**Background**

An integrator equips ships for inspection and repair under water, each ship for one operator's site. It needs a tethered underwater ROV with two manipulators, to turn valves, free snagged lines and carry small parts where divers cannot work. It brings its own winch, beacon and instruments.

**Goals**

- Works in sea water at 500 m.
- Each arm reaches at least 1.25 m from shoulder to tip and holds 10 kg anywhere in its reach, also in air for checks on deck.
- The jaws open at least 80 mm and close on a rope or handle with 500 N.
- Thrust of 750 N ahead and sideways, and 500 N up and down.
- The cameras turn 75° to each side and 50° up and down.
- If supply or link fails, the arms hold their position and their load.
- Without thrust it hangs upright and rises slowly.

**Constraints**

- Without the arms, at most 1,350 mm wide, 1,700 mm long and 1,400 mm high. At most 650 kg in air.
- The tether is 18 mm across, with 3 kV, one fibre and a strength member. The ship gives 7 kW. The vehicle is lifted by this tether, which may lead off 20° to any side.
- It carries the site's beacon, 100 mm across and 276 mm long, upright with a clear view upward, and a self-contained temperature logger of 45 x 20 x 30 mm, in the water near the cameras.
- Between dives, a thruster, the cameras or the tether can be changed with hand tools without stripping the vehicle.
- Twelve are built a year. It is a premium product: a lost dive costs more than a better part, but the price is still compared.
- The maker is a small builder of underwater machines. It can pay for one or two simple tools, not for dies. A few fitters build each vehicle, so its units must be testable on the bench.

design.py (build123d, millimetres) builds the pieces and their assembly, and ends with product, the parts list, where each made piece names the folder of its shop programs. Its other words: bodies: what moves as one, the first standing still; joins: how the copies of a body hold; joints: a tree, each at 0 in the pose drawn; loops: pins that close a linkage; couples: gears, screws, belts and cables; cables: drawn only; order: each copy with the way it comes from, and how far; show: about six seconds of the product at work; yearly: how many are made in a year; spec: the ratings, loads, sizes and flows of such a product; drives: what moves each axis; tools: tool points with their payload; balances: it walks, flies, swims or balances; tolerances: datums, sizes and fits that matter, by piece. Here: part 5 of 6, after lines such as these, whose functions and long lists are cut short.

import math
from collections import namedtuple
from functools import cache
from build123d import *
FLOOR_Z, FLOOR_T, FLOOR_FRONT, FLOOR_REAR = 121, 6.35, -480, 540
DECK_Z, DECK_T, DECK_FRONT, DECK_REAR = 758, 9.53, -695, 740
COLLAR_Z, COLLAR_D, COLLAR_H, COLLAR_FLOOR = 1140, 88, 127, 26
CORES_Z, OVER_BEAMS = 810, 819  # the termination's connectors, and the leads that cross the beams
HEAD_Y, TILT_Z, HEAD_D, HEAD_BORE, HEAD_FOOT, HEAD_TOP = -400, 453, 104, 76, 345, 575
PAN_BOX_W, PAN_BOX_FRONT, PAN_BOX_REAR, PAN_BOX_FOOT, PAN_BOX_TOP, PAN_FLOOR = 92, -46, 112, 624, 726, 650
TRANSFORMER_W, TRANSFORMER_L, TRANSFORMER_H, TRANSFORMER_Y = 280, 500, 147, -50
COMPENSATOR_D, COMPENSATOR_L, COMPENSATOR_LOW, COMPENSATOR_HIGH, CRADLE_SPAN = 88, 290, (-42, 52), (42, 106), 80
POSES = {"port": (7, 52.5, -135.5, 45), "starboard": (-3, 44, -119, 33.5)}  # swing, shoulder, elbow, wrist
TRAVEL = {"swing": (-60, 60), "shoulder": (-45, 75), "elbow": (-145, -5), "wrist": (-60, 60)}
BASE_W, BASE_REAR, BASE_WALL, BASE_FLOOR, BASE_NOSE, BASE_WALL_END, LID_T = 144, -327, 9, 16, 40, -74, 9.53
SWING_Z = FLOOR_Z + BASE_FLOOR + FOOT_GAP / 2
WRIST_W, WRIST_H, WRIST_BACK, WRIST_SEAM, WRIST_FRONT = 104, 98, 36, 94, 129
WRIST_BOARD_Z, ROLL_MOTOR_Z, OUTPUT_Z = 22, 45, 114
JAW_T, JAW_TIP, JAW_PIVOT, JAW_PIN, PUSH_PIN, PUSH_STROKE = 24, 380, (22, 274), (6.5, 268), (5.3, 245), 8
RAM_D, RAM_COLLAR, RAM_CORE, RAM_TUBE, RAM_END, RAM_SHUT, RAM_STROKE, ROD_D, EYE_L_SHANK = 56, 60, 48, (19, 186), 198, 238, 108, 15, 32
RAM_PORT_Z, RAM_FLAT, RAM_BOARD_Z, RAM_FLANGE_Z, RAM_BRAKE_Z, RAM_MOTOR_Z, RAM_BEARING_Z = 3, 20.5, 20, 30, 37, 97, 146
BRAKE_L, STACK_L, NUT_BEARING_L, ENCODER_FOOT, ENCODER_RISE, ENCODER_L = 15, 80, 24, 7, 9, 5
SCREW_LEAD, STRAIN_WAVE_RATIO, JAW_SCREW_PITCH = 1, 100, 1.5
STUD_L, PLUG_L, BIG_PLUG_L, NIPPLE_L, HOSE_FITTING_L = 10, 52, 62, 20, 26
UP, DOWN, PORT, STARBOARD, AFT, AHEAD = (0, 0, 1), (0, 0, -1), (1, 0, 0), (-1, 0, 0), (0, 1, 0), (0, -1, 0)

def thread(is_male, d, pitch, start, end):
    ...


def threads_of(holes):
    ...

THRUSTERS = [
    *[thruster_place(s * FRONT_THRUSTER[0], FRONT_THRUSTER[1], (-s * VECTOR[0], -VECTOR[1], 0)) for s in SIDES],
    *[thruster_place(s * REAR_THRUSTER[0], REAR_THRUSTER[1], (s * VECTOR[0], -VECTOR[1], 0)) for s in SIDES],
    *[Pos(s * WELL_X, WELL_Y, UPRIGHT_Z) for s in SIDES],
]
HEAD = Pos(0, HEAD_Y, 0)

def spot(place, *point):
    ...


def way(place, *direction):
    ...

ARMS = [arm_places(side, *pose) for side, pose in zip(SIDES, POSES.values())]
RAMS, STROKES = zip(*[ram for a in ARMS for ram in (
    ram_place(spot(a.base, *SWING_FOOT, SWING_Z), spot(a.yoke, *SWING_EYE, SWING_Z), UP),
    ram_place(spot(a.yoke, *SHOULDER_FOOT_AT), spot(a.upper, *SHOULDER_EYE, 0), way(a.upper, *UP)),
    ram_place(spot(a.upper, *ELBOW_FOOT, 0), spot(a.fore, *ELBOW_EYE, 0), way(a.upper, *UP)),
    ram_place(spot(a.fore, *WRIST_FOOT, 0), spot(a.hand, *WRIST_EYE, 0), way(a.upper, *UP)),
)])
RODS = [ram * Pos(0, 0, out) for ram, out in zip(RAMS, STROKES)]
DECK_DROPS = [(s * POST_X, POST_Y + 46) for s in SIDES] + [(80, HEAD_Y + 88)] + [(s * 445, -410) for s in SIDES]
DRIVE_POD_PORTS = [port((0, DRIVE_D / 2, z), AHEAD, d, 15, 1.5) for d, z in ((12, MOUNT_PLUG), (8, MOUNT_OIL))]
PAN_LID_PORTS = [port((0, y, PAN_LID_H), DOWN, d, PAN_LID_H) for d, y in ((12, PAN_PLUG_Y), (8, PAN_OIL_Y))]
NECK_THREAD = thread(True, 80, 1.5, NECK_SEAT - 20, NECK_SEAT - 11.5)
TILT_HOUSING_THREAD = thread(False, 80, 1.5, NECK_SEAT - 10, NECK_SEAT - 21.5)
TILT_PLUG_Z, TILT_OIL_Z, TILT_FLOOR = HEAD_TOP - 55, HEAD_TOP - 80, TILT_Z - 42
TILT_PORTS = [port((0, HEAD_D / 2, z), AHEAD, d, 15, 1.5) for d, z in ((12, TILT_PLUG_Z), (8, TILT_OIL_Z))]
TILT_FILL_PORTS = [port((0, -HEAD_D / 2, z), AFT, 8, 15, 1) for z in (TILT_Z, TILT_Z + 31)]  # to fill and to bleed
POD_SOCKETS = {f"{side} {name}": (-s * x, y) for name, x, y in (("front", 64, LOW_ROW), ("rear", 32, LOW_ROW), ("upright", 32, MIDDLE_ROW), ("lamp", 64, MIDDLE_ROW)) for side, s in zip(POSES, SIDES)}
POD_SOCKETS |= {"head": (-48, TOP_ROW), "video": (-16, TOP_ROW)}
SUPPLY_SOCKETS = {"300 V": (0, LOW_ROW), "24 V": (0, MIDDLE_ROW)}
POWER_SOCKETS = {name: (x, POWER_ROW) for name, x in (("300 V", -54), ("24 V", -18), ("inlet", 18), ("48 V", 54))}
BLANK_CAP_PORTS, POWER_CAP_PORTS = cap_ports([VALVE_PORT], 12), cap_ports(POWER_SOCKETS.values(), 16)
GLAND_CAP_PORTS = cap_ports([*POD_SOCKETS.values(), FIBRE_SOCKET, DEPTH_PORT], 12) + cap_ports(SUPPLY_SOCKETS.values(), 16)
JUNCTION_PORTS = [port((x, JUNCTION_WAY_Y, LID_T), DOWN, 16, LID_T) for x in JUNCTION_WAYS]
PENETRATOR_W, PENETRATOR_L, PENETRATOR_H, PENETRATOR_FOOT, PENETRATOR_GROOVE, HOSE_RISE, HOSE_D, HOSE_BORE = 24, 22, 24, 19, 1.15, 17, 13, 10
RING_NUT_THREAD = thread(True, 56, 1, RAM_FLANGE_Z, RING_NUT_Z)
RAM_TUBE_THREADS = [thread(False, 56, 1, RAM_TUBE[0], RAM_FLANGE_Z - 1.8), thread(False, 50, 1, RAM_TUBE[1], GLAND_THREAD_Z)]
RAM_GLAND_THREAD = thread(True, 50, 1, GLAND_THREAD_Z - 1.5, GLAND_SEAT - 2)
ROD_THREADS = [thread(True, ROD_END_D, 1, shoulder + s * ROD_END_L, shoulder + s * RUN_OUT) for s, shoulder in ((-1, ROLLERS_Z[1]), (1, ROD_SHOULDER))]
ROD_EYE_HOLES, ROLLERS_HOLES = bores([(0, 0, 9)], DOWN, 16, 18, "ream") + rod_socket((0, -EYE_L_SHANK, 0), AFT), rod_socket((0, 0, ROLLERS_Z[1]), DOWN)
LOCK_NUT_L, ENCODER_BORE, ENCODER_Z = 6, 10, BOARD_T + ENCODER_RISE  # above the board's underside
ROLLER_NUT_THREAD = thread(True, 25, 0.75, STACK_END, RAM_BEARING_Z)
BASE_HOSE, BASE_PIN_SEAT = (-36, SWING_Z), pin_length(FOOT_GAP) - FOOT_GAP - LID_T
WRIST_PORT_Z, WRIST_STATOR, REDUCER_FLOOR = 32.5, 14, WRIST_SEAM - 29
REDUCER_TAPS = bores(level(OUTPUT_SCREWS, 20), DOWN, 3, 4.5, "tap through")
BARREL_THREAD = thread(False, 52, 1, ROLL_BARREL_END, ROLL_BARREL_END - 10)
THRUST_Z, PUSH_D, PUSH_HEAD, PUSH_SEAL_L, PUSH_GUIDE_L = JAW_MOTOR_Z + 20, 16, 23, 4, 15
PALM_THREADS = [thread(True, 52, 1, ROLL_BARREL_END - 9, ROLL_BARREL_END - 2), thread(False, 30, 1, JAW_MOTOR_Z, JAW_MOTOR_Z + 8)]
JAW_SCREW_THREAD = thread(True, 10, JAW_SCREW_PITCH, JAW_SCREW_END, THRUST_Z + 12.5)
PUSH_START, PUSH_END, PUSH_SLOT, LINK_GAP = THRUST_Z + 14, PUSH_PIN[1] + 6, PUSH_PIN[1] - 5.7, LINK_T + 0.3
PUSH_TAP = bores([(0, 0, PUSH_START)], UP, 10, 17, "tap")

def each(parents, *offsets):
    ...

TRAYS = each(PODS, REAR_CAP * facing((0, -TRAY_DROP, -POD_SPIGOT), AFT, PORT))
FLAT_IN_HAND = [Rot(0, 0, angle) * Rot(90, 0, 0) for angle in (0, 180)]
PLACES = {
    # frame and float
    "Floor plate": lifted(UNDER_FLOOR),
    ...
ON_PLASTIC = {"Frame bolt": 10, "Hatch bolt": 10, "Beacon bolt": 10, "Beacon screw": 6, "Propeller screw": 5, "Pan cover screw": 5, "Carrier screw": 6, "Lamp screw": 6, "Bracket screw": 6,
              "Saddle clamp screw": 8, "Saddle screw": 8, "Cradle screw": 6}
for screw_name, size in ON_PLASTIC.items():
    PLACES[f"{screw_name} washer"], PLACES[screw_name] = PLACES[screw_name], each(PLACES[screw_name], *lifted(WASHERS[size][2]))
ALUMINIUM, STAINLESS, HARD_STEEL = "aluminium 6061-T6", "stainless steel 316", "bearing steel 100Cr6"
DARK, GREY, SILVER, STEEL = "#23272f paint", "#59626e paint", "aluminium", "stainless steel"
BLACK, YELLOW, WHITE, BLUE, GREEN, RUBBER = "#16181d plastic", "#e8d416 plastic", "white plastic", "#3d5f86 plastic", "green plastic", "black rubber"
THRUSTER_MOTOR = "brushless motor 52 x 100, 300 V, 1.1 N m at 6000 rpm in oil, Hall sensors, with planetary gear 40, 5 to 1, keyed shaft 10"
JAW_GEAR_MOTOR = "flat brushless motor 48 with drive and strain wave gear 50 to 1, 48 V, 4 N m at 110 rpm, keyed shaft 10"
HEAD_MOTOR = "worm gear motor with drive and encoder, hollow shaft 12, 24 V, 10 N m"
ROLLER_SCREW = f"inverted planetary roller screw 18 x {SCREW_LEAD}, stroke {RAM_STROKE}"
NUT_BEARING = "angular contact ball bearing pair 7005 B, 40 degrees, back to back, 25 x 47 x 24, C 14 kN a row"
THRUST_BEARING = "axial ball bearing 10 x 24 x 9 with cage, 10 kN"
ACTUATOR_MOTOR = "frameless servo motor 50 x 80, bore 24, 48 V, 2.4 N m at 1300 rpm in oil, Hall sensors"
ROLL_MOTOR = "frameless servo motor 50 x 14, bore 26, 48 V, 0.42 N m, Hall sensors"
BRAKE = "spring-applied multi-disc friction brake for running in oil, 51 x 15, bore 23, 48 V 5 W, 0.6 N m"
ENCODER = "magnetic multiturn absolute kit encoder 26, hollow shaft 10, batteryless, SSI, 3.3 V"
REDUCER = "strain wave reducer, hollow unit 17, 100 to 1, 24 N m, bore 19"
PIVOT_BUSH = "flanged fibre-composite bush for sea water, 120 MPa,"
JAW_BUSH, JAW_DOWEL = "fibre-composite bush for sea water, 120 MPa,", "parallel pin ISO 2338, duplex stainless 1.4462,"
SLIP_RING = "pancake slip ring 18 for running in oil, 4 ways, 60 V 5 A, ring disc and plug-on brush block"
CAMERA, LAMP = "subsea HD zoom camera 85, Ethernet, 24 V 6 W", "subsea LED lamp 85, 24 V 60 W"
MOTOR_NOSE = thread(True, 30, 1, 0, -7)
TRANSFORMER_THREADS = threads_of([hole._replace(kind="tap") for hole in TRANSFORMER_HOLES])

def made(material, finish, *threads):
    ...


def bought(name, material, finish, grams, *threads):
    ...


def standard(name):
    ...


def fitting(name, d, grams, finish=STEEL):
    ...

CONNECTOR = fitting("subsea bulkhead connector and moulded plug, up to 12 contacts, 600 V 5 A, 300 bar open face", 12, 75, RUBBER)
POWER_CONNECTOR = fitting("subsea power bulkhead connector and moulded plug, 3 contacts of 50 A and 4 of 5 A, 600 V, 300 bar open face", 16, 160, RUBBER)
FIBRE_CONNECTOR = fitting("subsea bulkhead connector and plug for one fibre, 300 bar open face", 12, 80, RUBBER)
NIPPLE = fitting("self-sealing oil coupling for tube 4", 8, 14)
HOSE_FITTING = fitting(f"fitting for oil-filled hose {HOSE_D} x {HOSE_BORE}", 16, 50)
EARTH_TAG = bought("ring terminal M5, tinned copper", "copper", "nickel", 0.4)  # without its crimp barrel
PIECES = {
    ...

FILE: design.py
    "Thruster motor shaft": bought(THRUSTER_MOTOR, "steel", STEEL, 16),
    "Motor dowel": standard("ISO2338 3x10"),
    "Drive pin": standard("ISO2338 4x24"),
    "Propeller": made("PA12", BLUE),
    "Propeller screw": standard("ISO4762 M5x12"),
    "Propeller screw washer": standard("ISO7089 M5"),
    "Drive pod": made(ALUMINIUM, DARK, *threads_of(sum(DRIVE_POD_PORTS, []))),
    "Drive cap": made(ALUMINIUM, DARK),
    "Drive cap O-ring": {"bought": "ORING 76x2"},
    "Drive cap screw": standard("ISO4762 M4x20"),
    "Thruster board": made("FR4", GREEN),
    "Thruster board spacer": bought("insulating spacer 3.2 x 7 x 4, nylon", "PA6", WHITE, 0.14),
    "Thruster board screw": standard("ISO4762 M3x10"),
    "Thruster earth tag": EARTH_TAG,
    "Thruster earth screw": standard("ISO4762 M5x8"),
    "Thruster connector": CONNECTOR,
    "Thruster nipple": NIPPLE,
    "Pod seat": made("PA12", BLACK),
    "Thruster plate": made(ALUMINIUM, DARK),
    "Thruster screw": standard("ISO4762 M6x20"),
    "Thruster plate screw": standard("ISO4762 M8x18"),
    "Upright thruster screw": standard("ISO4762 M6x20"),
    "Thruster angle": made(ALUMINIUM, DARK),
    "Angle screw": standard("ISO4762 M8x18"),
    # head and lamps
    "Pan box": made(ALUMINIUM, GREY),
    "Pan seal": bought("rotary shaft seal 20 x 35 x 7, NBR, stainless spring", "rubber", RUBBER, 9),
    "Pan bush": bought("polymer bush 20 x 23 x 15", "acetal (POM)", BLACK, 2),
    "Pan motor": bought(HEAD_MOTOR, "aluminium", STEEL, 420),
    "Pan motor hub": bought(HEAD_MOTOR, "steel", STEEL, 75),
    "Pan pin": standard("ISO2338 4x20"),
    "Tilt motor": bought(HEAD_MOTOR, "aluminium", STEEL, 420),
    "Tilt motor hub": bought(HEAD_MOTOR, "steel", STEEL, 75),
    "Tilt pin": standard("ISO2338 4x20"),
    "Pan motor screw": standard("ISO4762 M4x45"),
    "Pan gasket": made("rubber NBR", RUBBER),
    "Pan lid": made(ALUMINIUM, DARK, *threads_of(sum(PAN_LID_PORTS, []))),
    "Pan connector": CONNECTOR,
    "Pan nipple": NIPPLE,
    "Pan box screw": standard("ISO4762 M6x35"),
    "Head screw": standard("ISO4762 M8x16"),
    "Pan cover": made("PA12", BLACK),
    "Pan cover screw": standard("ISO4762 M5x16"),
    "Pan cover screw washer": standard("ISO7089 M5"),
    "Pan neck": made(ALUMINIUM, DARK, NECK_THREAD),
    "Neck O-ring": {"bought": "ORING 78x2"},
    "Tilt housing": made(ALUMINIUM, DARK, TILT_HOUSING_THREAD, *threads_of(sum(TILT_PORTS + TILT_FILL_PORTS, []))),
    "Tilt connector": CONNECTOR,
    "Tilt nipple": NIPPLE,
    "Tilt plug": bought("screw plug M8 x 1 with face O-ring", STAINLESS, STEEL, 6, thread(True, 8, 1, 0, -8)),
    "Tilt bush": bought("polymer bush 12 x 14 x 6", "acetal (POM)", BLACK, 0.4),
    "Tilt seal": bought("rotary shaft seal 12 x 22 x 7, NBR, stainless spring", "rubber", RUBBER, 4),
    "Tilt shaft": made(STAINLESS, STEEL),
    "Carrier": made("PA12", BLACK),
    "Carrier screw": standard("ISO4762 M6x55"),
    "Carrier screw washer": standard("ISO7089 M6"),
    "Camera": bought(CAMERA, ALUMINIUM, SILVER, 850),
    "Camera port": bought(CAMERA, "glass", "#101828 plastic", 60),
    "Head lamp": bought(LAMP, ALUMINIUM, SILVER, 800),
    "Head lamp lens": bought(LAMP, "glass", WHITE, 55),
    "Side lamp": bought(LAMP, ALUMINIUM, SILVER, 800),
    "Side lamp lens": bought(LAMP, "glass", WHITE, 55),
    "Lamp bracket": made("acetal (POM)", BLACK),
    "Lamp screw": standard("ISO4762 M6x30"),
    "Lamp screw washer": standard("ISO7089 M6"),
    "Bracket screw": standard("ISO7380 M6x50"),
    "Bracket screw washer": standard("ISO7089 M6"),
    # pods and boxes
    "Transformer": bought("subsea transformer and rectifier, oil-filled, with connectors, 3 kV to 300 V DC, floating, 7 kW", "steel", DARK, 50000, *TRANSFORMER_THREADS),
    "Transformer bolt": standard("ISO4762 M10x20"),
    "Pod tube": made(ALUMINIUM, DARK),
    "Pod saddle": made("acetal (POM)", BLACK),
    "Saddle clamp screw": standard("ISO4762 M8x40"),
    "Saddle clamp screw washer": standard("ISO7089 M8"),
    "Saddle screw": standard("ISO4762 M8x35"),
    "Saddle screw washer": standard("ISO7089 M8"),
    "Blank cap": made(ALUMINIUM, DARK, *threads_of(BLANK_CAP_PORTS)),
    "Power cap": made(ALUMINIUM, DARK, *threads_of(POWER_CAP_PORTS)),
    "Gland cap": made(ALUMINIUM, DARK, *threads_of(GLAND_CAP_PORTS)),
    "Pod O-ring": {"bought": "ORING 175x3"},
    "Pod screw": standard("ISO4762 M5x25"),
    "Relief valve": fitting("subsea pressure relief valve, opens at 0.7 bar, with vent and vacuum port", 12, 35),
    "Power connector": POWER_CONNECTOR,
    "Pod connector": CONNECTOR,
    "Pod fibre connector": FIBRE_CONNECTOR,
    "Depth transducer": fitting("bulkhead pressure transducer, 100 bar absolute, 24 V, 4 to 20 mA", 12, 55),
    "Tray": made("aluminium 5052-H32", "aluminium"),
    "Tray screw": standard("ISO4762 M5x10"),
    "Insulation monitor": bought("insulation monitor for a floating 300 V DC rail, relay output, 24 V", "PA6", "grey plastic", 120),
    "Contactor": bought("two-pole contactor and fuse module 300 V DC 30 A, with precharge, coil 24 V", ALUMINIUM, SILVER, 650),
    "Arm converter": bought("isolated DC-DC converter 300 V to 48 V 30 A", ALUMINIUM, SILVER, 800),
    "Service converter": bought("isolated DC-DC converter 300 V to 24 V 25 A", ALUMINIUM, SILVER, 600),
    "Shunt regulator": bought("shunt regulator with braking resistor and 4.7 mF, clamps at 54 V, 300 W", ALUMINIUM, SILVER, 350),
    "Multiplexer": bought("fibre multiplexer, two Ethernet video inputs and RS-485, 24 V 8 W", ALUMINIUM, SILVER, 300),
    "Navigation sensor": bought("inertial attitude and heading module, CAN, 24 V 2 W", ALUMINIUM, SILVER, 220),
    "Brake chopper": bought("brake chopper with resistor, clamps a 300 V rail at 350 V, 3 kW for 0.1 s, 30 W", ALUMINIUM, SILVER, 300),
    "Thruster fuse block": bought("fused distribution block, 6 x 4 A at 300 V DC and 6 x 0.5 A at 24 V, with bus and earth terminals", "PA6", "grey plastic", 110),
    "Earth tag": EARTH_TAG,
    "Earth screw": standard("ISO4762 M5x8"),
    "Unit screw": standard("ISO4762 M3x6"),
    "Standoff": bought("hexagon standoff M3 x 8, male-female, brass", "brass", "brass", 1.6, thread(True, 3, 0.5, 0, -5), thread(False, 3, 0.5, 8, 2)),
    "Vehicle board": made("FR4", GREEN),
    "Vehicle board screw": standard("ISO4762 M3x6"),
    "Junction box": made(ALUMINIUM, DARK),
    "Fuse block": bought("fused terminal block, 48 V, 2 x 15 A, with bus terminals", "PA6", "grey plastic", 180),
    "Fuse block screw": standard("ISO4762 M3x8"),
    "Junction gasket": made("rubber NBR", RUBBER),
    "Junction lid": made(ALUMINIUM, DARK, *threads_of(sum(JUNCTION_PORTS, []))),
    "Junction screw": standard("ISO4762 M5x20"),
    "Hose fitting": HOSE_FITTING,
    "Junction connector": POWER_CONNECTOR,
    "Junction nipple": HOSE_FITTING,
    "Junction bolt": standard("ISO4762 M6x14"),
    "Cradle": made("acetal (POM)", BLACK),
    "Cradle screw": standard("ISO4762 M6x70"),
    "Cradle screw washer": standard("ISO7089 M6"),
    "Cradle bolt": standard("ISO4762 M6x20"),
    "Compensator": bought("oil compensator 0.8 litre, 0.7 bar, filled", "acetal (POM)", DARK, 1900),  # the oil, 13 kg in all, is no piece
    # actuators
    "Actuator tube": made(ALUMINIUM, DARK, *RAM_TUBE_THREADS),
    "Actuator stator": bought(ACTUATOR_MOTOR, "copper", "copper", 500),
    "Actuator rotor": bought(ACTUATOR_MOTOR, "steel", "nickel", 280),
    "Roller nut": bought(ROLLER_SCREW, HARD_STEEL, STEEL, 230, ROLLER_NUT_THREAD),

    "Rollers": bought(ROLLER_SCREW, HARD_STEEL, STEEL, 26, *threads_of(ROLLERS_HOLES)),
    "Nut bearing inner": bought(NUT_BEARING, HARD_STEEL, STEEL, 60),
    "Nut bearing outer": bought(NUT_BEARING, HARD_STEEL, STEEL, 95),
    "Bearing nut": bought("precision lock nut M25 x 0.75, 32 x 6", "alloy steel", "blackened steel", 13, thread(False, 25, 0.75, 0, LOCK_NUT_L)),
    "Brake coil": bought(BRAKE, "steel", "blackened steel", 128),
    "Brake disc": bought(BRAKE, "steel", STEEL, 45),
    "Plug carrier": made("PA12", BLACK),
    "Phase plug": bought("crimp plug with pins, 2 x 6 ways, pitch 2, 3 A a pin", "PA6", BLACK, 0.7),
    "Signal plug": bought("crimp plug with pins, 2 x 5 ways, pitch 2, 3 A a pin", "PA6", BLACK, 0.6),
    "Cap dowel": standard("ISO2338 2.5x10"),
    "Actuator cap": made(ALUMINIUM, DARK),
    "Actuator cap O-ring": {"bought": "ORING 50x2"},
    "Ring nut": made(ALUMINIUM, DARK, RING_NUT_THREAD),
    "Foot bush": made("phenolic laminate", BLACK),
    "Drive board": made("FR4", GREEN),
    "Drive board spacer": bought("insulating spacer 2.7 x 5 x 3, nylon", "PA6", WHITE, 0.05),
    "Encoder head": bought(ENCODER, "PBT-GF30", BLACK, 6),
    "Encoder ring": bought(ENCODER, "steel", "nickel", 5),
    "Drive board screw": standard("ISO4762 M2.5x16"),
    "Penetrator": bought(f"flanged plug-on tee for oil-filled hoses {HOSE_D} x {HOSE_BORE}, three ways, 2 contacts of 15 A and 3 of 3 A", STAINLESS, STEEL, 55),
    "Penetrator socket": bought("keyed socket insert 12, open to oil, 2 crimp contacts of 15 A and 3 of 3 A", "PA6", BLACK, 2),
    "Penetrator O-ring": {"bought": "ORING 14x1.5"},
    "Penetrator screw": standard("ISO4762 M3x25"),
    "Actuator gland": made(ALUMINIUM, SILVER, RAM_GLAND_THREAD),
    "Actuator gland O-ring": {"bought": "ORING 43x2"},
    "Rod guide": bought("polymer bush 15 x 17 x 15", "acetal (POM)", BLACK, 1),
    "Rod seal": bought("rod seal and wiper 15 x 23 x 6, stainless case", "rubber", RUBBER, 3),  # its lip is drawn as it lies on the rod
    "Actuator rod": made(STAINLESS, STEEL, *ROD_THREADS),
    "Rod eye": made(STAINLESS, STEEL, *threads_of(ROD_EYE_HOLES)),
    "Eye bush": made("phosphor bronze", "bronze"),
    "Foot pin": bought("shoulder screw 12 x 80, M10 x 11, stainless 17-4PH", STAINLESS, STEEL, 90, thread(True, 10, 1.5, -81, -91)),
    "Eye pin": bought("shoulder screw 12 x 35, M10 x 11, made to length, A4-70", STAINLESS, STEEL, 49, thread(True, 10, 1.5, -36, -46)),
    # arms
    "Arm base": made(ALUMINIUM, DARK),
    "Base lid": made(ALUMINIUM, DARK),
    "Lid screw": standard("ISO7380 M5x20"),
    "Lid dowel": standard("ISO2338 5x20"),
    "Base bolt": standard("ISO4762 M10x60"),
    "Swing pin": made(STAINLESS, STEEL),
    "Swing circlip": bought("shaft circlip DIN 471 25 x 1.2, stainless", "stainless spring steel 301", STEEL, 1.9) | {"flexible": True},
    "Yoke": made(ALUMINIUM, DARK),
    "Swing bush": bought(f"{PIVOT_BUSH} 25 x 28 x 21.5", "phenolic laminate", BLACK, 5),
    "Shoulder pin": made(STAINLESS, DARK) | {"folder": "pivot_pin"},
    "Shoulder pin screw": standard("ISO4762 M8x30"),
    "Starboard plate": made(ALUMINIUM, DARK),
    "Port plate": made(ALUMINIUM, DARK),
    "Starboard bush": bought(f"{PIVOT_BUSH} 25 x 28 x 11.5", "phenolic laminate", BLACK, 3),
    "Port bush": bought(f"{PIVOT_BUSH} 25 x 28 x 11.5", "phenolic laminate", BLACK, 3),
    "Spine": made(ALUMINIUM, DARK),
    "Spine dowel": standard("ISO2338 8x24"),
    "Web": made(ALUMINIUM, DARK),
    "Starboard plate screw": standard("ISO4762 M6x20"),
    "Port plate screw": standard("ISO4762 M6x20"),
    "Elbow knuckle": made(ALUMINIUM, GREY),
    "Elbow pin": made(STAINLESS, DARK) | {"folder": "pivot_pin"},
    "Elbow pin screw": standard("ISO4762 M8x30"),
    "Forearm": made(ALUMINIUM, DARK),
    "Forearm screw": standard("ISO7380 M5x16"),
    "Forearm dowel": standard("ISO2338 8x20"),
    "Link anode": bought("zinc button anode 30 x 10", "zinc", "zinc", 48),
    "Link anode screw": standard("ISO7380 M6x16"),
    "Wrist bush": bought(f"{PIVOT_BUSH} 20 x 23 x 7.5", "phenolic laminate", BLACK, 2),
    "Wrist pin": made(STAINLESS, STEEL),
    "Wrist pin screw": standard("ISO4762 M8x25"),
    # wrists and grippers
    "Wrist body": made(ALUMINIUM, GREY),
    "Roll stator": bought(ROLL_MOTOR, "copper", "copper", 114),
    "Roll rotor": bought(ROLL_MOTOR, "steel", "nickel", 49),
    "Rotor hub": made(ALUMINIUM, "aluminium"),
    "Reducer housing": bought(REDUCER, "alloy steel", STEEL, 680),
    "Reducer input": bought(REDUCER, "alloy steel", STEEL, 120),
    "Reducer output": bought(REDUCER, HARD_STEEL, STEEL, 200, *threads_of(REDUCER_TAPS)),
    "Reducer screw": standard("ISO4762 M3x12"),
    "Wrist O-ring": {"bought": "ORING 85x2"},
    "Wrist front": made(ALUMINIUM, GREY),
    "Wrist screw": standard("ISO4762 M5x40"),
    "Roll seal": bought("rotary shaft seal 60 x 80 x 8, NBR, stainless spring", "rubber", RUBBER, 32),
    "Roll barrel": made(ALUMINIUM, SILVER, BARREL_THREAD),
    "Stem bridge": made("PA12", BLACK),
    "Stem": made(STAINLESS, STEEL),
    "Stem plug": bought("keyed round plug 6.35, 4 contacts, 60 V 5 A", "PA6", BLACK, 1),
    "Slip ring brushes": bought(SLIP_RING, "PA6", BLACK, 4),
    "Slip ring": bought(SLIP_RING, "FR4", "brass", 2),
    "Barrel screw": standard("ISO4762 M3x12"),
    "Palm": made(ALUMINIUM, SILVER, *PALM_THREADS),
    "Palm O-ring": {"bought": "ORING 46x2"},
    "Jaw motor": bought(JAW_GEAR_MOTOR, "steel", STEEL, 420, MOTOR_NOSE),
    "Jaw motor shaft": bought(JAW_GEAR_MOTOR, "steel", STEEL, 10),
    "Jaw screw": made(STAINLESS, STEEL, JAW_SCREW_THREAD),
    "Thrust bearing shaft washer": bought(THRUST_BEARING, HARD_STEEL, STEEL, 13),
    "Thrust bearing housing washer": bought(THRUST_BEARING, HARD_STEEL, STEEL, 7),
    "Push nut": made("phosphor bronze", "bronze", *threads_of(PUSH_TAP)),
    "Push guide": bought("polymer bush 16 x 18 x 15", "acetal (POM)", BLACK, 1),
    "Push seal": bought("rod seal and wiper 16 x 20 x 4, stainless case", "rubber", RUBBER, 1),
    "Jaw link": made(STAINLESS, STEEL),
    "Link bush": bought(f"{JAW_BUSH} 5 x 7 x 9.5", "phenolic laminate", BLACK, 0.3),
    "Push pin": bought(f"{JAW_DOWEL} 5 x 20", STAINLESS, STEEL, 3),
    "Jaw": made(STAINLESS, GREY),
    "Jaw bush": bought(f"{JAW_BUSH} 8 x 10 x 24", "phenolic laminate", BLACK, 1),
    "Link pin": bought(f"{JAW_DOWEL} 5 x 24", STAINLESS, STEEL, 3.7),
    "Cheek": made(STAINLESS, STEEL),
    "Cheek screw": standard("ISO7380 M5x16"),
    "Jaw pivot": standard("ISO2338 8x36"),
}
for piece_name, entry in PIECES.items():
    if "bought" not in entry:
        entry.setdefault("folder", piece_name.lower().replace(" ", "_"))


# ================================================================ bodies and joins
def numbers(name, unit, units):
    """Which copies of a piece belong to one of several like units; the wrists' drive pieces follow the actuators'."""
    if name.startswith(("Drive board", "Encoder", "Penetrator")):
        unit, units = unit + len(RAMS) * (units == len(ARMS)), len(RAMS) + len(ARMS)
    count = len(PLACES[name]) // units
    return range(unit * count, (unit + 1) * count)


def copies(names, unit=0, units=1):
    return [f"{name}-{k + 1}" for name in names.split(", ") for k in numbers(name, unit, units)]


def one(name, unit=0):
    return f"{name}-{unit + 1}"


def joined(first, second, how, units=1):
    """In each unit, every copy of the first piece to the copy of the second that carries it."""
    pairs = []
    for unit in range(units):
        ones, others = copies(first, unit, units), copies(second, unit, units)
        pairs += [[copy, others[k * len(others) // len(ones)], how] for k, copy in enumerate(ones)]
    return pairs


ARM_NAMES, AXES = list(POSES), list(TRAVEL)
LINKS = ["yoke", "upper arm", "forearm", "hand"]
RAM_NAMES = [f"{side} {axis} actuator" for side in ARM_NAMES for axis in AXES]
PROPELLERS = [f"{side} {place} propeller" for place in ("front", "rear", "upright") for side in ARM_NAMES]

DRIVE_PARTS = "Drive board, Drive board spacer, Encoder head, Drive board screw, Penetrator, Penetrator socket, Penetrator O-ring, Penetrator screw"
BODIES = {"frame": ["Deck-1"]}
for unit, name in enumerate(PROPELLERS):
    BODIES[name] = copies("Propeller, Propeller screw, Propeller screw washer, Drive pin, Propeller shaft, Shaft bearing inner, Shaft circlip, Thruster motor shaft", unit, 6)
BODIES["head"] = copies("Pan neck, Pan motor hub, Pan pin, Neck O-ring, Tilt housing, Tilt connector, Tilt nipple, Tilt plug, Tilt bush, Tilt seal, Tilt motor")
BODIES["cameras"] = copies("Tilt shaft, Tilt motor hub, Tilt pin, Carrier, Carrier screw, Carrier screw washer, Camera, Camera port, Head lamp, Head lamp lens")
for unit, side in enumerate(ARM_NAMES):
    for link, names in {
        "yoke": "Yoke, Swing bush, Shoulder pin, Shoulder pin screw",
        "upper arm": "Starboard plate, Port plate, Starboard bush, Port bush, Spine, Spine dowel, Web, Starboard plate screw, Port plate screw",
        "forearm": "Elbow knuckle, Elbow pin, Elbow pin screw, Forearm, Forearm screw, Forearm dowel, Wrist bush",
        "hand": f"Wrist body, Wrist pin, Wrist pin screw, Roll stator, {DRIVE_PARTS}, Reducer housing, Reducer screw, Wrist O-ring, Wrist front, Wrist screw, Roll seal, "
                "Stem bridge, Stem, Stem plug, Slip ring brushes",
        "roll rotor": "Roll rotor, Rotor hub, Encoder ring, Reducer input",
        "gripper": "Reducer output, Roll barrel, Slip ring, Barrel screw, Palm, Palm O-ring, Jaw motor, Thrust bearing housing washer, Push guide, Push seal, Cheek, Cheek screw, Jaw pivot",
        "jaw screw": "Jaw motor shaft, Jaw screw, Thrust bearing shaft washer",
        "push nut": "Push nut, Push pin",
    }.items():
        BODIES[f"{side} {link}"] = copies(names, unit, 2)
    for k, link in enumerate(LINKS):
        BODIES[f"{side} {link}"] += [one("Eye pin", 4 * unit + k)]
        if link != "hand":
            BODIES[f"{side} {link}"] += [one("Foot pin", 4 * unit + k + 1)]
    for k, link in enumerate(LINKS[:3] + ["gripper"]):
        BODIES[f"{side} {link}"] += copies("Link anode, Link anode screw", 4 * unit + k, 8)
    for k in range(2):
        BODIES[f"{side} jaw {k + 1}"] = copies("Jaw, Jaw bush, Link pin", 2 * unit + k, 4)
        BODIES[f"{side} link {k + 1}"] = copies("Jaw link, Link bush", 2 * unit + k, 4)
for unit, name in enumerate(RAM_NAMES):
    BODIES[name] = copies(f"Actuator tube, Actuator stator, Nut bearing outer, Brake coil, Actuator cap, Actuator cap O-ring, Ring nut, Foot bush, {DRIVE_PARTS}, "
                          "Plug carrier, Phase plug, Signal plug, Cap dowel, Actuator gland, Actuator gland O-ring, Rod guide, Rod seal", unit, 8)
    BODIES[f"{name} nut"] = copies("Roller nut, Actuator rotor, Nut bearing inner, Bearing nut, Encoder ring, Brake disc", unit, 8)
    BODIES[f"{name} rod"] = copies("Actuator rod, Rollers, Rod eye, Eye bush", unit, 8)

# Bought bushes and seal cases are sold oversize for their press, but are drawn at their nominal size
JOINS = [pair for row in (
    ("Arm beam", "Floor plate", "weld"), ("Crossmember", "Floor plate", "weld"), ("Floor rail", "Floor plate", "weld"), ("Post", "Floor plate", "weld"), ("Post", "Deck", "weld"), ("Deck rail", "Deck", "weld"),
    ("Lifting beam", "Deck", "weld"), ("Tether post", "Tether foot", "weld"), ("Float insert", "Float core", "glue"), ("Beacon", "Beacon clamp", "clamp"),
    ("Thruster leg", "Seal cap", "weld"), ("Motor dowel", "Seal cap", "press"), ("Propeller seal", "Seal cap", "press"), ("Shaft bearing inner", "Propeller shaft", "press"),
    ("Pan seal", "Pan box", "press"), ("Pan bush", "Pan box", "press"), ("Tilt bush", "Tilt housing", "press"), ("Tilt seal", "Tilt housing", "press"),
    ("Pan pin", "Pan neck", "press"), ("Tilt pin", "Tilt shaft", "press"), ("Tilt motor", "Tilt housing", "glue"),
    ("Camera", "Carrier", "clamp"), ("Head lamp", "Carrier", "clamp"), ("Side lamp", "Lamp bracket", "clamp"), ("Pod saddle", "Pod tube", "clamp"),
    ("Actuator stator", "Actuator tube", "glue"), ("Brake coil", "Actuator tube", "glue"), ("Actuator rotor", "Roller nut", "glue"), ("Brake disc", "Roller nut", "glue"),
    ("Encoder ring", "Roller nut", "glue", 8), ("Nut bearing inner", "Roller nut", "press"), ("Foot bush", "Actuator cap", "press"), ("Eye bush", "Rod eye", "press"),
    ("Rod guide", "Actuator gland", "press"), ("Rod seal", "Actuator gland", "press"), ("Lid dowel", "Arm base", "press"), ("Forearm dowel", "Elbow knuckle", "press"),
    ("Spine dowel", "Spine", "press"), ("Swing bush", "Yoke", "press"), ("Starboard bush", "Starboard plate", "press"), ("Port bush", "Port plate", "press"), ("Wrist bush", "Forearm", "press"),
    ("Roll stator", "Wrist body", "glue"), ("Roll rotor", "Rotor hub", "glue"), ("Encoder ring", "Rotor hub", "glue", 2), ("Rotor hub", "Reducer input", "press"), ("Roll seal", "Wrist front", "press"),
    ("Slip ring", "Jaw motor", "glue"), ("Stem bridge", "Wrist body", "glue"), ("Stem", "Stem bridge", "glue"), ("Stem plug", "Stem", "glue"), ("Slip ring brushes", "Stem plug", "press"),
    ("Swing circlip", "Swing pin", "snap"), ("Tether O-ring", "Tether collar", "snap"), ("Push pin", "Push nut", "press"), ("Link pin", "Jaw", "press"), ("Link bush", "Jaw link", "press"), ("Jaw bush", "Jaw", "press"),
    ("Push guide", "Palm", "press"), ("Push seal", "Palm", "press"), ("Hatch sleeve", "Hatch core", "glue"), ("Tether potting", "Tether socket", "glue"),
    ("Plug carrier", "Brake coil", "glue"), ("Phase plug", "Plug carrier", "glue"), ("Signal plug", "Plug carrier", "glue"), ("Cap dowel", "Actuator cap", "press"),
    ("Penetrator socket", "Actuator cap", "glue", 8), ("Penetrator socket", "Wrist body", "glue", 2),
) for pair in joined(*row)]
# Thread locker holds the threads that carry torque. Every other screw in metal is set with it too, but not listed
# A light retaining compound keeps the thruster's keyed shaft from fretting in its sleeve
JOINS += [pair for first, second in (
    ("Tether collar", "Tether post"), ("Thruster motor shaft", "Propeller shaft"), ("Leg screw", "Drive pod"), ("Propeller screw", "Propeller shaft"), ("Pan neck", "Tilt housing"),
    ("Bearing nut", "Roller nut"), ("Actuator rod", "Rollers"), ("Actuator rod", "Rod eye"), ("Palm", "Roll barrel"), ("Jaw motor", "Palm"),
) for pair in joined(first, second, "glue")]
JOINS += [[a, b, how] for first, second, how, units in (
    ("Arm beam", "Floor rail", "weld", 1), ("Crossmember", "Floor rail", "weld", 1), ("Compensator", "Cradle", "clamp", 2), ("Jaw pivot", "Cheek", "press", 2))
          for unit in range(units) for a in copies(first, unit, units) for b in copies(second, unit, units)]


# ================================================================ joints and drives
def joint(name, on, moves, place, at=(0, 0, 0), axis=UP, kind="hinge", travel=None):
    entry = {"name": name, "type": kind, "on": on, "moves": moves, "at": list(spot(place, *at)), "axis": list(way(place, *axis))}
    return entry | ({"range": list(travel)} if travel else {})


def loop(first, second, place, at, axis):
    return {"between": [first, second], "at": list(spot(place, *at)), "axis": list(way(place, *axis))}


def drive(name, fixed, moving, unit, rated, peak, speed, brake=False):
    return {"joint": name, "by": [one(fixed, unit), one(moving, unit)], "rated": rated, "peak": peak, "speed": speed, "brake": brake}


# An actuator pushes 8 kN (2.4 N m, lead 1, 58% in the screw and 8% lost in seal and bearings), and its drive stops it at 10 kN; arm and payload ask 7 kN at the most, in air.
# N m, N m and degrees a second at its joint: the shoulder's with the arm level, where it carries most, the others' on their shortest lever
RATINGS = {"swing": (185, 235, 20), "shoulder": (480, 600, 20), "elbow": (130, 160, 20), "wrist": (105, 130, 30)}
JOINTS = [joint(name, "frame", name, place) for name, place in zip(PROPELLERS, THRUSTERS)]
DRIVES = [drive(name, "Thruster motor", "Thruster motor shaft", unit, 5, 7, 7200) for unit, name in enumerate(PROPELLERS)]
JOINTS += [joint("pan", "frame", "head", HEAD, (0, 0, PAN_FLOOR), travel=(-90, 90)), joint("tilt", "head", "cameras", HEAD, (0, 0, TILT_Z), PORT, travel=(-60, 60))]
DRIVES += [drive("pan", "Pan motor", "Pan motor hub", 0, 10, 15, 20), drive("tilt", "Tilt motor", "Tilt motor hub", 0, 10, 15, 20)]
LOOPS, COUPLES = [], []
for unit, (side, arm) in enumerate(zip(ARM_NAMES, ARMS)):
    chain = ["frame"] + [f"{side} {link}" for link in LINKS]
    pivots = [arm.yoke * Pos(0, 0, SWING_Z), arm.upper, arm.fore, arm.hand]
    for k, (axis, angle) in enumerate(zip(AXES, POSES[side])):
        n, name = 4 * unit + k, f"{side} {axis}"
        ram = RAM_NAMES[n]
        JOINTS += [joint(name, chain[k], chain[k + 1], pivots[k], travel=[end - angle for end in TRAVEL[axis]]),
                   joint(f"{ram} foot", chain[k], ram, RAMS[n], axis=PORT),
                   joint(f"{ram} rod", ram, f"{ram} rod", RAMS[n], (0, 0, RAM_END), kind="slide"),
                   joint(f"{ram} nut", ram, f"{ram} nut", RAMS[n], (0, 0, RAM_BEARING_Z + NUT_BEARING_L / 2))]
        LOOPS.append(loop(f"{ram} rod", chain[k + 1], RODS[n], (0, 0, RAM_SHUT), PORT))
        COUPLES.append({"follows": f"{ram} nut", "drive": f"{ram} rod", "ratio": -360 / SCREW_LEAD, "between": [one("Roller nut", n), one("Rollers", n)], "unit": True})
        DRIVES.append(drive(name, "Actuator stator", "Actuator rotor", n, *RATINGS[axis], brake=True))
    gripper, nut = f"{side} gripper", f"{side} push nut"
    JOINTS += [joint(f"{side} roll", chain[-1], gripper, arm.roll, (0, 0, OUTPUT_Z)),
               joint(f"{side} roll rotor", chain[-1], f"{side} roll rotor", arm.roll, (0, 0, WRIST_SEAM)),
               joint(f"{side} grip", gripper, nut, arm.roll, (0, 0, PUSH_START), kind="slide", travel=(0, PUSH_STROKE)),
               joint(f"{side} jaw screw", gripper, f"{side} jaw screw", arm.roll, (0, 0, THRUST_Z))]
    COUPLES += [{"follows": f"{side} roll rotor", "drive": f"{side} roll", "ratio": -STRAIN_WAVE_RATIO, "between": [one("Reducer input", unit), one("Reducer output", unit)], "unit": True},
                {"follows": f"{side} jaw screw", "drive": f"{side} grip", "ratio": -360 / JAW_SCREW_PITCH, "between": [one("Jaw screw", unit), one("Push nut", unit)]}]
    DRIVES += [drive(f"{side} roll", "Roll stator", "Roll rotor", unit, 24, 54, 120), drive(f"{side} grip", "Jaw motor", "Jaw motor shaft", unit, 4000, 6000, 2.7)]
    for k, flat in enumerate(each([arm.roll], *FLAT_IN_HAND)):
        jaw, link = f"{side} jaw {k + 1}", f"{side} link {k + 1}"
        JOINTS += [joint(jaw, gripper, jaw, flat, (*JAW_PIVOT, 0)), joint(link, nut, link, flat, (*PUSH_PIN, 0))]
        LOOPS.append(loop(link, jaw, flat, (*JAW_PIN, 0), UP))


# ================================================================ order of assembly
Put = namedtuple("Put", "names moves pick like")


def put(names, *moves, pick=None, like=None):
    """Pieces that go in together, or an @group. The moves lead out of place, in the coordinates of the piece (or of like); a number is a move along z."""
    return Put(names, [(0, 0, move) if isinstance(move, (int, float)) else move for move in moves], pick, like)


def anode(k):
    return [put("Link anode", 5, pick=[k]), put("Link anode screw", 20, pick=[k])]


# What is built aside first: how many, and the steps
BENCH = {
    "propeller shaft": (6, [put("Propeller shaft"), put("Shaft bearing inner, Shaft bearing outer", -60), put("Shaft circlip", -55)]),
    "cartridge": (6, [put("Seal cap"), put("Thruster leg", 10), put("Motor dowel", 55), put("Can O-ring", 20), put("@propeller shaft", 130), put("Bearing spacer", 70),
                      put("Propeller seal", -45, pick=[1]), put("Propeller seal", -40, pick=[0])]),
    "drive cap": (6, [put("Drive cap"), put("Drive cap O-ring", 20), put("Thruster board spacer", 10), put("Thruster board", 10), put("Thruster board screw", 15)]),
    "thruster": (6, [put("Duct"), put("@cartridge", (0, -70, 0), 200), put("Leg fairing", (0, 65, 0)), put("Leg O-ring", 25), put("Drive pod", (0, 50, 0)), put("Leg screw", 110),
                     put("Thruster motor, Thruster motor shaft", 70), put("Motor can", 125), put("Stay", 118), put("Stay bush", 15), put("Stay screw", 15), put("Drive pin", 25), put("Propeller", -40),
                     put("Propeller screw", 20), put("Thruster earth tag", 95), put("Thruster earth screw", 100),
                     put("Thruster connector", 15), put("Thruster nipple", 15), put("@drive cap", -30), put("Drive cap screw", 30), put("Pod seat", (0, 70, 0))]),
    "level thruster": (4, [put("@thruster"), put("Thruster plate", 55), put("Thruster screw", 25)]),
    "neck": (1, [put("Pan neck"), put("Neck O-ring", -20)]),
    "tilt unit": (1, [put("Tilt housing"), put("Tilt bush", 20), put("Tilt seal", 12), put("Tilt motor, Tilt motor hub", (0, -210, 0)), put("Tilt shaft", 160), put("Tilt pin", 125),
                      put("Tilt connector", 15), put("Tilt nipple", 15), put("Tilt plug", 12), put("@neck", 25), put("Carrier", (60, 0, 0)), put("Camera, Camera port", 70),
                      put("Head lamp, Head lamp lens", 70), put("Carrier screw", 60)]),
    "head": (1, [put("Pan box"), put("Pan seal", -12), put("Pan bush", 95), put("@tilt unit", -75), put("Pan motor, Pan motor hub", 80), put("Pan motor screw", 90), put("Pan pin", 25),
                 put("Pan gasket", 5), put("Pan lid", 5), put("Pan box screw", 40), put("Pan connector", 15), put("Pan nipple", 15), put("Pan cover", 5), put("Pan cover screw", 55)]),
    "power chassis": (1, [put("Power cap"), put("Pod O-ring", -25, pick=[2, 3]), put("Power connector", 15, pick=range(4)), put("Tray", (0, 10, 0), pick=[0]), put("Tray screw", 15, pick=[0, 1]),
                          put("Earth tag", 5, pick=[0]), put("Earth screw", 12, pick=[0]), put("Insulation monitor", 10), put("Contactor", 10), put("Arm converter", 10), put("Service converter", 10),
                          put("Shunt regulator", 10), put("Unit screw", 10, pick=range(10))]),
    "control chassis": (1, [put("Gland cap"), put("Pod O-ring", -25, pick=[6, 7]), put("Power connector", 15, pick=[4, 5]), put("Pod connector", 15), put("Pod fibre connector", 15), put("Depth transducer", 15),
                            put("Tray", (0, 10, 0), pick=[1]), put("Tray screw", 15, pick=[2, 3]), put("Earth tag", 5, pick=[1]), put("Earth screw", 12, pick=[1]), put("Multiplexer", 10), put("Navigation sensor", 10),
                            put("Thruster fuse block", 10), put("Brake chopper", 10), put("Unit screw", 10, pick=range(10, 18)), put("Standoff", 10), put("Vehicle board", 10), put("Vehicle board screw", 10)]),
    "blank cap": (2, [put("Blank cap"), put("Pod O-ring", -25, pick=[0, 1]), put("Relief valve", 15)]),
    "power pod": (1, [put("Pod tube", pick=[0]), put("Pod saddle", -120, pick=[0]), put("Pod saddle", 120, pick=[1]), put("Saddle clamp screw", 45, pick=[0, 1]),
                      put("@power chassis", 430), put("@blank cap", 30, pick=[0]), put("Pod screw", 30, pick=range(8))]),
    "control pod": (1, [put("Pod tube", pick=[1]), put("Pod saddle", -120, pick=[2]), put("Pod saddle", 120, pick=[3]), put("Saddle clamp screw", 45, pick=[2, 3]),
                        put("@control chassis", 430), put("@blank cap", 30, pick=[1]), put("Pod screw", 30, pick=range(8, 16))]),
    "junction box": (1, [put("Junction box"), put("Fuse block", 80), put("Fuse block screw", 85), put("Junction gasket", 5), put("Junction lid", 5), put("Junction screw", 25),
                         put("Hose fitting", 15), put("Junction connector", 15), put("Junction nipple", 15)]),
    "compensators": (2, [put("Compensator", pick=[0]), put("Cradle", 90, pick=[0]), put("Cradle", -90, pick=[1]), put("Compensator", 250, pick=[1]), put("Cradle screw", 75)]),
    "roller nut": (8, [put("Roller nut, Rollers"), put("Nut bearing inner, Nut bearing outer", -145), put("Bearing nut", -120), put("Actuator rotor", -110), put("Encoder ring", -8)]),
    "plugs": (8, [put("Plug carrier"), put("Phase plug", -8), put("Signal plug", -8)]),
    "stator": (8, [put("Actuator stator"), put("Brake coil, Brake disc", -10), put("@plugs", -10)]),
    "actuator cap": (8, [put("Actuator cap"), put("Actuator cap O-ring", 10), put("Cap dowel", 12), put("Drive board spacer", 25), put("Drive board", 25), put("Encoder head", 25), put("Drive board screw", 30)]),
    "actuator gland": (8, [put("Actuator gland"), put("Actuator gland O-ring", -15), put("Rod guide", -25), put("Rod seal", 10)]),
    "rod eye": (8, [put("Rod eye"), put("Eye bush", 22)]),
    "actuator": (8, [put("Actuator tube"), put("@roller nut", 160), put("@stator", -130), put("@actuator cap", -28), put("Ring nut", -50), put("Foot bush", 60), put("Penetrator socket", 12),
                     put("Penetrator O-ring", 12), put("Penetrator", 12), put("Penetrator screw", 30), put("Actuator rod", 150), put("@actuator gland", 170), put("@rod eye", (0, 20, 0))]),
    "reducer": (2, [put("Reducer housing, Reducer input, Reducer output"), put("Rotor hub", -10), put("Roll rotor", -25), put("Encoder ring", -8)]),
    "jaw drive": (2, [put("Jaw motor, Jaw motor shaft"), put("Jaw screw", 15), put("Thrust bearing shaft washer, Thrust bearing housing washer", 35), put("Slip ring", -5)]),
    "link": (4, [put("Jaw link"), put("Link bush", 12)]),
    "jaw": (4, [put("Jaw"), put("Jaw bush", 26)]),
    "fingers": (2, [put("Push nut"), put("@link", (0, 15, 0)), put("Push pin", 24), put("@jaw", (25, 0, 0)), put("Link pin", 28)]),
    "gripper": (2, [put("Palm"), put("Palm O-ring", -10), put("Push guide", 22), put("Push seal", 8), put("@jaw drive", 60), put("@fingers", 30), put("Cheek", 10), put("Cheek screw", 20), put("Jaw pivot", 40), *anode(3)]),
    "stem": (2, [put("Stem bridge"), put("Stem", 8), put("Stem plug", 8)]),
    "hand": (2, [put("Wrist body"), put("Drive board spacer", 80), put("Drive board", 75), put("@stem", 70), put("Encoder head", 105), put("Drive board screw", 85), put("Roll stator", 95), put("@reducer", 95),
                 put("Reducer screw", 15), put("Wrist O-ring", 30), put("Wrist front", 35), put("Wrist screw", 50), put("Roll seal", 12), put("Slip ring brushes", 15), put("Roll barrel", 30), put("Barrel screw", 95),
                 put("@gripper", 80), put("Penetrator socket", 12), put("Penetrator O-ring", 12), put("Penetrator", 12), put("Penetrator screw", 30), put("@actuator", -40, pick=[3]), put("Eye pin", 85, pick=[3])]),
    "forearm tube": (2, [put("Forearm"), put("Wrist bush", 10)]),
    "forearm": (2, [put("Elbow knuckle"), put("@actuator", -60, pick=[2]), put("Eye pin", 95, pick=[2]), put("@forearm tube", (120, 0, 0)), put("Forearm dowel", 25), put("Forearm screw", 20),
                    put("@hand", (340, 0, 0), like="Forearm"), put("Foot pin", 120, pick=[3]), put("Wrist pin", 20), put("Wrist pin screw", 35), *anode(2)]),
    "spine": (2, [put("Spine"), put("Spine dowel", 15)]),
    "upper arm": (2, [put("Port plate"), put("Port bush", 12), put("@spine", 15), put("Web", 10), *anode(1), put("Port plate screw", 30), put("Starboard plate", 15), put("Starboard bush", 12), put("Starboard plate screw", 30),
                      put("@forearm", (0, -130, 0), like="Port plate"), put("Foot pin", 130, pick=[2]), put("Elbow pin", 28), put("Elbow pin screw", 40),
                      put("@actuator", (0, -100, 0), pick=[1], like="Port plate"), put("Eye pin", 105, pick=[1])]),
    "yoke": (2, [put("Yoke"), put("Swing bush", 23), *anode(0), put("@actuator", -50, pick=[0]), put("Eye pin", 60, pick=[0])]),
    "arm": (2, [put("Arm base"), put("@yoke", 70), put("Base lid", (-120, 0, 0)), put("Lid dowel", 25), put("Lid screw", 25), put("Swing pin", 100), put("Swing circlip", -8), put("Foot pin", 95, pick=[0]),
                put("@upper arm", (130, 0, 0), like="Yoke"), put("Foot pin", 115, pick=[1]), put("Shoulder pin", 28), put("Shoulder pin screw", 40)]),
    "post plug": (1, [put("Post plug"), put("Post plug O-ring", 10)]),
    "tether post": (1, [put("Tether foot"), put("Tether post", 15), put("Post bush", 120), put("Post O-ring", 25),
                        put("Post connector", 15), put("Post fibre connector", 15), put("Post nipple", 15), put("@post plug", -40)]),
    "tether end": (1, [put("Tether socket"), put("Tether potting"), put("Tether plug", 15)]),
    "collar": (1, [put("Tether collar"), put("Tether O-ring", -45, pick=[1]), put("Tether O-ring", -40, pick=[0])]),
    "hatch": (1, [put("Hatch shell"), put("Hatch sleeve", 135), put("Hatch core")]),
    "float": (1, [put("Float shell"), put("Float insert", 85), put("Float core"), put("Beacon clamp", (0, -30, 0)), put("Beacon bolt", 30), put("Beacon", 260), put("Beacon screw", 40), put("Beacon nut", 10)]),
    "side lamp": (2, [put("Lamp bracket"), put("Side lamp, Side lamp lens", 80), put("Lamp screw", 35)]),
}
FINAL = [
    put("Floor plate"), put("Arm beam", -10), put("Crossmember", -10), put("Floor rail", (30, 0, 0)), put("Post", 10), put("Deck", 10), put("Deck rail", (30, 0, 0)), put("Lifting beam", 10),
    put("Anode", -10), put("Anode screw", 45), put("Anode nut", 15), put("Transformer", (0, 900, 0)), put("Transformer bolt", 25), put("@power pod", -1000), put("Saddle screw", 40, pick=range(4)),
    put("@junction box", (350, 0, 0)), put("Junction bolt", 20), put("@compensators", 400), put("Cradle bolt", 25),
    put("Trim weight", -10), put("Weight screw", 90), put("Weight nut", 45),
    put("@head", -60, (0, -450, 0)), put("Head screw", -25, (0, -400, 0), pick=[0, 2], like="Deck"), put("Head screw", -25, (60, 0, 0), (0, -400, 0), pick=[1], like="Deck"),
    put("@level thruster", (0, -50, 0), -500),
    *[put("Thruster plate screw", -25, Vector(out) * 400, pick=pick, like="Deck") for out, pick in ((AHEAD, [0, 1, 3, 4]), (PORT, [2, 6, 7]), (STARBOARD, [5, 9, 10]), (AFT, [8, 11]))],
    put("@control pod", (0, 10, 0)), put("Saddle screw", 40, pick=range(4, 8)), put("Thruster angle", 10), put("Angle screw", 22), put("@thruster", (0, -50, 0), 250, pick=[4, 5]), put("Upright thruster screw", 30),
    put("@tether post", 10), put("Foot bolt", 40), put("Foot nut", 20, (-60, 0, 0), 120, pick=[0, 1]), put("Foot nut", 20, (60, 0, 0), 120, pick=[2, 3]),
    put("@arm", 5, (400, 0, 0)), put("Base bolt", 65),
    put("Earth tag", 5, pick=[2]), put("Earth screw", 12, pick=[2]), put("@float", 520), put("@tether end", 170), put("@collar", 35), put("@hatch", 140), put("Hatch bolt", 155),
    put("Side frame", 20, pick=[0]), put("Side frame", -20, pick=[1]), put("Frame bolt", 55), put("@side lamp", (-15, 0, 0), (0, 0, 250), pick=[0]), put("@side lamp", (-15, 0, 0), (0, 0, -250), pick=[1]), put("Bracket screw", 55),
]


def lead(names):
    """The piece whose copies number a step, and which of them: a group goes by its first."""
    if not names.startswith("@"):
        return names.split(", ")[0], None
    count, rows = BENCH[names[1:]]
    piece = lead(rows[0].names)[0]
    return piece, [numbers(piece, unit, count)[(rows[0].pick or [0])[0]] for unit in range(count)]


def with_washers(rows):
    for row in rows:
        if row.names in ON_PLASTIC:
            yield row._replace(names=f"{row.names} washer")
        yield row


def steps_of(rows, unit=0, units=1):
    steps = []
    for row in with_washers(rows):
        piece, firsts = lead(row.names)
        share = len(firsts or []) // units
        ours = range(unit * share, (unit + 1) * share) if firsts else numbers(piece, unit, units)
        ways = {}
        for k in [ours[n] for n in row.pick] if row.pick else ours:
            place = PLACES[row.like][unit] if row.like else PLACES[piece][firsts[k] if firsts else k]
            path = tuple(tuple(round(c, 4) + 0.0 for c in spot(place, *move) - place.position) for move in row.moves)
            names = [f"{row.names} {k + 1}"] if firsts else [one(name, k) for name in row.names.split(", ")]
            ways.setdefault((path, k if firsts else None), []).extend(names)
        poured = {"in_place": "poured"} if piece in ("Float core", "Hatch core", "Tether potting") else {}
        steps += [{"put": names} | ({"path": [list(move) for move in path]} if path else poured) for (path, _), names in ways.items()]
    return steps


ORDER = [{"group": f"{name} {unit + 1}", "steps": steps_of(rows, unit, count)} for name, (count, rows) in BENCH.items() for unit in range(count)] + steps_of(FINAL)


def pose(side, **angles):
    """Joint values for these angles of an arm's axes."""
    return {f"{side} {axis}": angle - POSES[side][AXES.index(axis)] for axis, angle in angles.items()}


def spin(turns):
    return {name: 360 * turns for name in PROPELLERS}


SHOW = [
    {"light": True, "seconds": 0.3},
    {"move": spin(2) | {"pan": 35, "tilt": 20, "port grip": PUSH_STROKE, "starboard grip": PUSH_STROKE}
     | pose("port", swing=20, shoulder=40, elbow=-60, wrist=5) | pose("starboard", swing=-30, shoulder=60, elbow=-100, wrist=20), "seconds": 1.5},
    {"move": spin(4) | {"pan": 5, "tilt": 35, "port roll": 90} | pose("port", swing=-15, shoulder=15, elbow=-35, wrist=-5), "seconds": 1.3},
    {"move": spin(5) | {"port grip": 0}, "seconds": 0.6},
    {"move": spin(7) | {"pan": -25, "tilt": -15, "port roll": 270, "starboard roll": -90, "starboard grip": 0}
     | pose("port", swing=-12, shoulder=60, elbow=-85, wrist=35) | pose("starboard", swing=10, shoulder=30, elbow=-45, wrist=-25), "seconds": 1.5},
    {"move": spin(9) | {"pan": 0, "tilt": 0, "port roll": 360, "starboard roll": 0} | {f"{side} {axis}": 0 for side in ARM_NAMES for axis in AXES}, "seconds": 1.3},
]

# ================================================================ cables
def via(body, place, at, heading):
    return [body, list(spot(place, *at)), list(way(place, *heading))]


def run(d, corners, body="frame", place=Location()):
    """Straight from corner to corner, with a bend of a little over three diameters at each."""
    points = [Vector(corner) for corner in corners]
    legs = [(end - start).normalized() for start, end in zip(points, points[1:])]
    bends = [0, *[3.1 * d * math.tan(math.radians(a.get_angle(b)) / 2) for a, b in zip(legs, legs[1:])], 0]
    return [via(body, place, tuple(point), tuple(leg)) for k, leg in enumerate(legs) for point in (points[k] + leg * bends[k], points[k + 1] - leg * bends[k + 1])]


def cable(d, through, finish=RUBBER):
    return {"d": d, "finish": finish, "through": through}


def laid(d, corners, body="frame", place=Location()):
    return cable(d, run(d, corners, body, place))


def jog(start, end, body, place):
    """Two arcs that step sideways on the way along z."""
    start, end = Vector(start), Vector(end)
    chord, axis = (end - start).normalized(), Vector(0, 0, math.copysign(1, end.Z - start.Z))
    return [via(body, place, tuple(at), tuple(heading)) for at, heading in ((start, axis), ((start + end) / 2, chord * 2 * chord.dot(axis) - axis), (end, axis))]


def outlet(name, k, straight):
    """Where a lead leaves a fitting, and its first corner."""
    length = (HOSE_FITTING_L if name in ("Hose fitting", "Junction nipple") else NIPPLE_L if "nipple" in name else COMPENSATOR_L / 2 + 12 if name == "Compensator"
              else BIG_PLUG_L if name in ("Power connector", "Post connector", "Junction connector") else PLUG_L)
    return [tuple(spot(PLACES[name][k], 0, 0, length + z)) for z in (0, straight)]


def pod_outlet(name, straight):
    return outlet("Pod connector", list(POD_SOCKETS).index(name), straight)


def power_outlet(name, straight, pod=0):
    return outlet("Power connector", len(POWER_SOCKETS) * pod + list((POWER_SOCKETS, SUPPLY_SOCKETS)[pod]).index(name), straight)


def boss(x, straight):
    """One of the transformer's three connections."""
    return [(x, TRANSFORMER_Y + TRANSFORMER_L / 2 + 24 + y, FLOOR_Z + 70) for y in (0, straight)]


def drop_through(k, x, y, *heights):
    return [(DECK_DROPS[k][0] + x, DECK_DROPS[k][1] + y, z) for z in heights]


HOSE_Y, WRIST_HOSE_Y = RAM_FLAT + HOSE_RISE, -WRIST_H / 2 - HOSE_RISE


def along_ram(n, *offsets):
    """Points of a hose, so far from the middle of an actuator's penetrator."""
    return [via(RAM_NAMES[n], RAMS[n], (0, HOSE_Y, RAM_PORT_Z + offset), UP) for offset in offsets]

def arm_hoses(unit):
    side, arm, n, mouth = ARM_NAMES[unit], ARMS[unit], 4 * unit, PENETRATOR_L / 2
    yoke, upper, fore, hand = [f"{side} {link}" for link in LINKS]
    behind = [tuple(spot(arm.base, x, *BASE_HOSE)) for x in (BASE_REAR - 55, BASE_REAR + BASE_WALL)]
    floor = [[(-240, 22, 140), (-180, -60, 135), (-180, -318, 135), (behind[0][0] - 120, -318, 135)], [(-535, 22, 150), (-535, -230, 150)]][unit]
    first, second = via(RAM_NAMES[n + 2], RAMS[n + 2], (16, HOSE_Y, 70), (0.3, 0, 1)), via(fore, arm.fore, (215, -30, 30), PORT)  # forks for the elbow's and the wrist's actuator
    bight = [via(upper, arm.upper, (x, y, 43), (*heading, 0)) for x, y, heading in ((476, 30, (0.3, 1)), (534, 84, (1, 0)), (584, 38, (0, -1)), (548, -8, (-1, -0.6)))]  # for the elbow's range
    bow = [via(upper, arm.upper, at, heading) for at, heading in (((100, -38, 46), (1, 1, 0.2)), ((172, 10, 46), PORT), ((280, -50, 22), (1, -0.15, -0.1)))]  # for the shoulder's
    return [cable(HOSE_D, through) for through in (
        run(HOSE_D, outlet("Hose fitting", unit, 45) + floor + behind) + along_ram(n, -mouth),
        [*along_ram(n, mouth, 170), via("frame", arm.base, (-45, -66, SWING_Z - 8), (1, -1, -0.4)),
         via(yoke, arm.yoke, (30, -84, 100), (0.6, 0.2, -1)), via(yoke, arm.yoke, (95, -25, 50), (1, 1, 0)), *along_ram(n + 1, -mouth - 15, -mouth)],
        [*along_ram(n + 1, mouth), *bow, first],
        [*along_ram(n + 2, mouth), first],
        [first, *bight, via(fore, arm.fore, (132, -54, 22), (0.6, 1, -0.15)), second],
        [*along_ram(n + 3, mouth, 25), second],
        [second, via(fore, arm.fore, (300, -28, 38), PORT), via(fore, arm.fore, (348, -52, 43), (1, -1.1, 0.1)),
         via(hand, arm.roll, (-52, WRIST_HOSE_Y - 7, WRIST_PORT_Z - 40), (0, 0.15, 1)), via(hand, arm.roll, (-PENETRATOR_W / 2, WRIST_HOSE_Y, WRIST_PORT_Z), PORT)],
    )]


# Supply rails
#   3 kV AC, 2.5 A: ship -> tether -> plug in the post's oil -> connector -> transformer. The ship's breaker, insulation monitor and stop button open this rail.
#   300 V DC, 23 A, floating: transformer -> fuse and contactor in the power pod -> fuse block in the control pod -> six thruster boards, 2.5 A each -> motors and their Hall sensors.
#     The chopper on the fuse block takes what braking thrusters give back, 22 J from four at full speed; each board measures its rail, and lets its motor coast from 380 V.
#     A thruster's cable also carries 24 V and the CAN bus, which its board isolates from this rail, and an earth core. The insulation monitor's relay lies in the contactor's coil lead.
#   48 V DC, 30 A: isolated converter and shunt regulator in the power pod -> fuse block in the junction box, 15 A an arm -> one hose, from penetrator to penetrator -> five drive boards,
#     7 A each, two at a time -> stator, Hall sensors, encoder and brake. The wrist's board feeds the jaw motor's own drive, 2.4 A at the peak, through a fuse of 3 A, the stem and the slip ring.
#     The hose holds two cores of 2.5 mm2, the CAN pair and a bonding core. The regulator takes what a sinking arm gives back.
#     The arms have a CAN bus of their own, which is isolated on the vehicle board, refers to this rail's return, and ends in 120 ohm in each wrist.
#   24 V DC, 25 A, of which 14 are used: isolated converter in the power pod, ahead of the contactor -> insulation monitor, and vehicle board -> four lamps (2.5 A each), cameras, pan and tilt motors and
#     thruster boards, each branch behind a fuse and a switch in its plus; multiplexer, navigation sensor and controller behind a diode and a store that outlasts a blowing fuse; depth transducer.
#     Its cable takes the contactor's coil pair and the arms' CAN pair and reference back to the power pod; the CAN pair goes on in the 48 V cable.
#     The vehicle board holds the contactor in; on a stop, a leak or a lost link it lets go, the drives stop and the brakes close.
#   Video: both cameras -> a cable of their own -> multiplexer -> fibre -> post -> tether.
#   Earth: the tether's screen -> post -> stud on the deck, and with the 300 V leads -> a stud in each pod -> insulation monitor; fuse block -> a stud in each drive pod -> motor.
#     The bonding core joins actuators and hands to the frame and its anodes.
# Oil, 0.7 bar above the sea, filled under vacuum: one compensator each for the arms, the thrusters, the head, and the transformer with the post.
#   It runs in tubes of its own and in the arms' hoses, which end in the junction box. Every other lead is a solid moulded cable with a connector at each housing.
#   A rod draws 3.8 ml/s; at 0.03 Pa s that loses 0.04 bar a metre in a hose with its cores, so 0.2 bar with two of an arm running, and 0.02 bar in the feed hose with all four.
#   Both pods stay at one atmosphere; the power pod is nine tenths full of oil of its own, which takes the converters' heat to its wall.
#   Tees and moulded splices are drawn as points where the lines meet, and the cores of a cable are not drawn apart
POWER_D, SERVICE_D, THRUSTER_D, LAMP_D, FIBRE_D, TUBE_D = 11, 9, 7, 6, 5, 4
TETHER_TOP, ON_DECK, OIL_Z = COLLAR_Z + COLLAR_H, DECK_Z + 27, DECK_Z + 15
SPLICE, HEAD_SPLICE, HEAD_OIL = (74, HEAD_Y + 138, OVER_BEAMS), (0, 135, TILT_PLUG_Z), (80, HEAD_Y + 44, OIL_Z + 12)
TRANSFORMER_OIL = (0, 262, FLOOR_Z + 30)
POWER_TRAY, CONTROL_TRAY = TRAYS
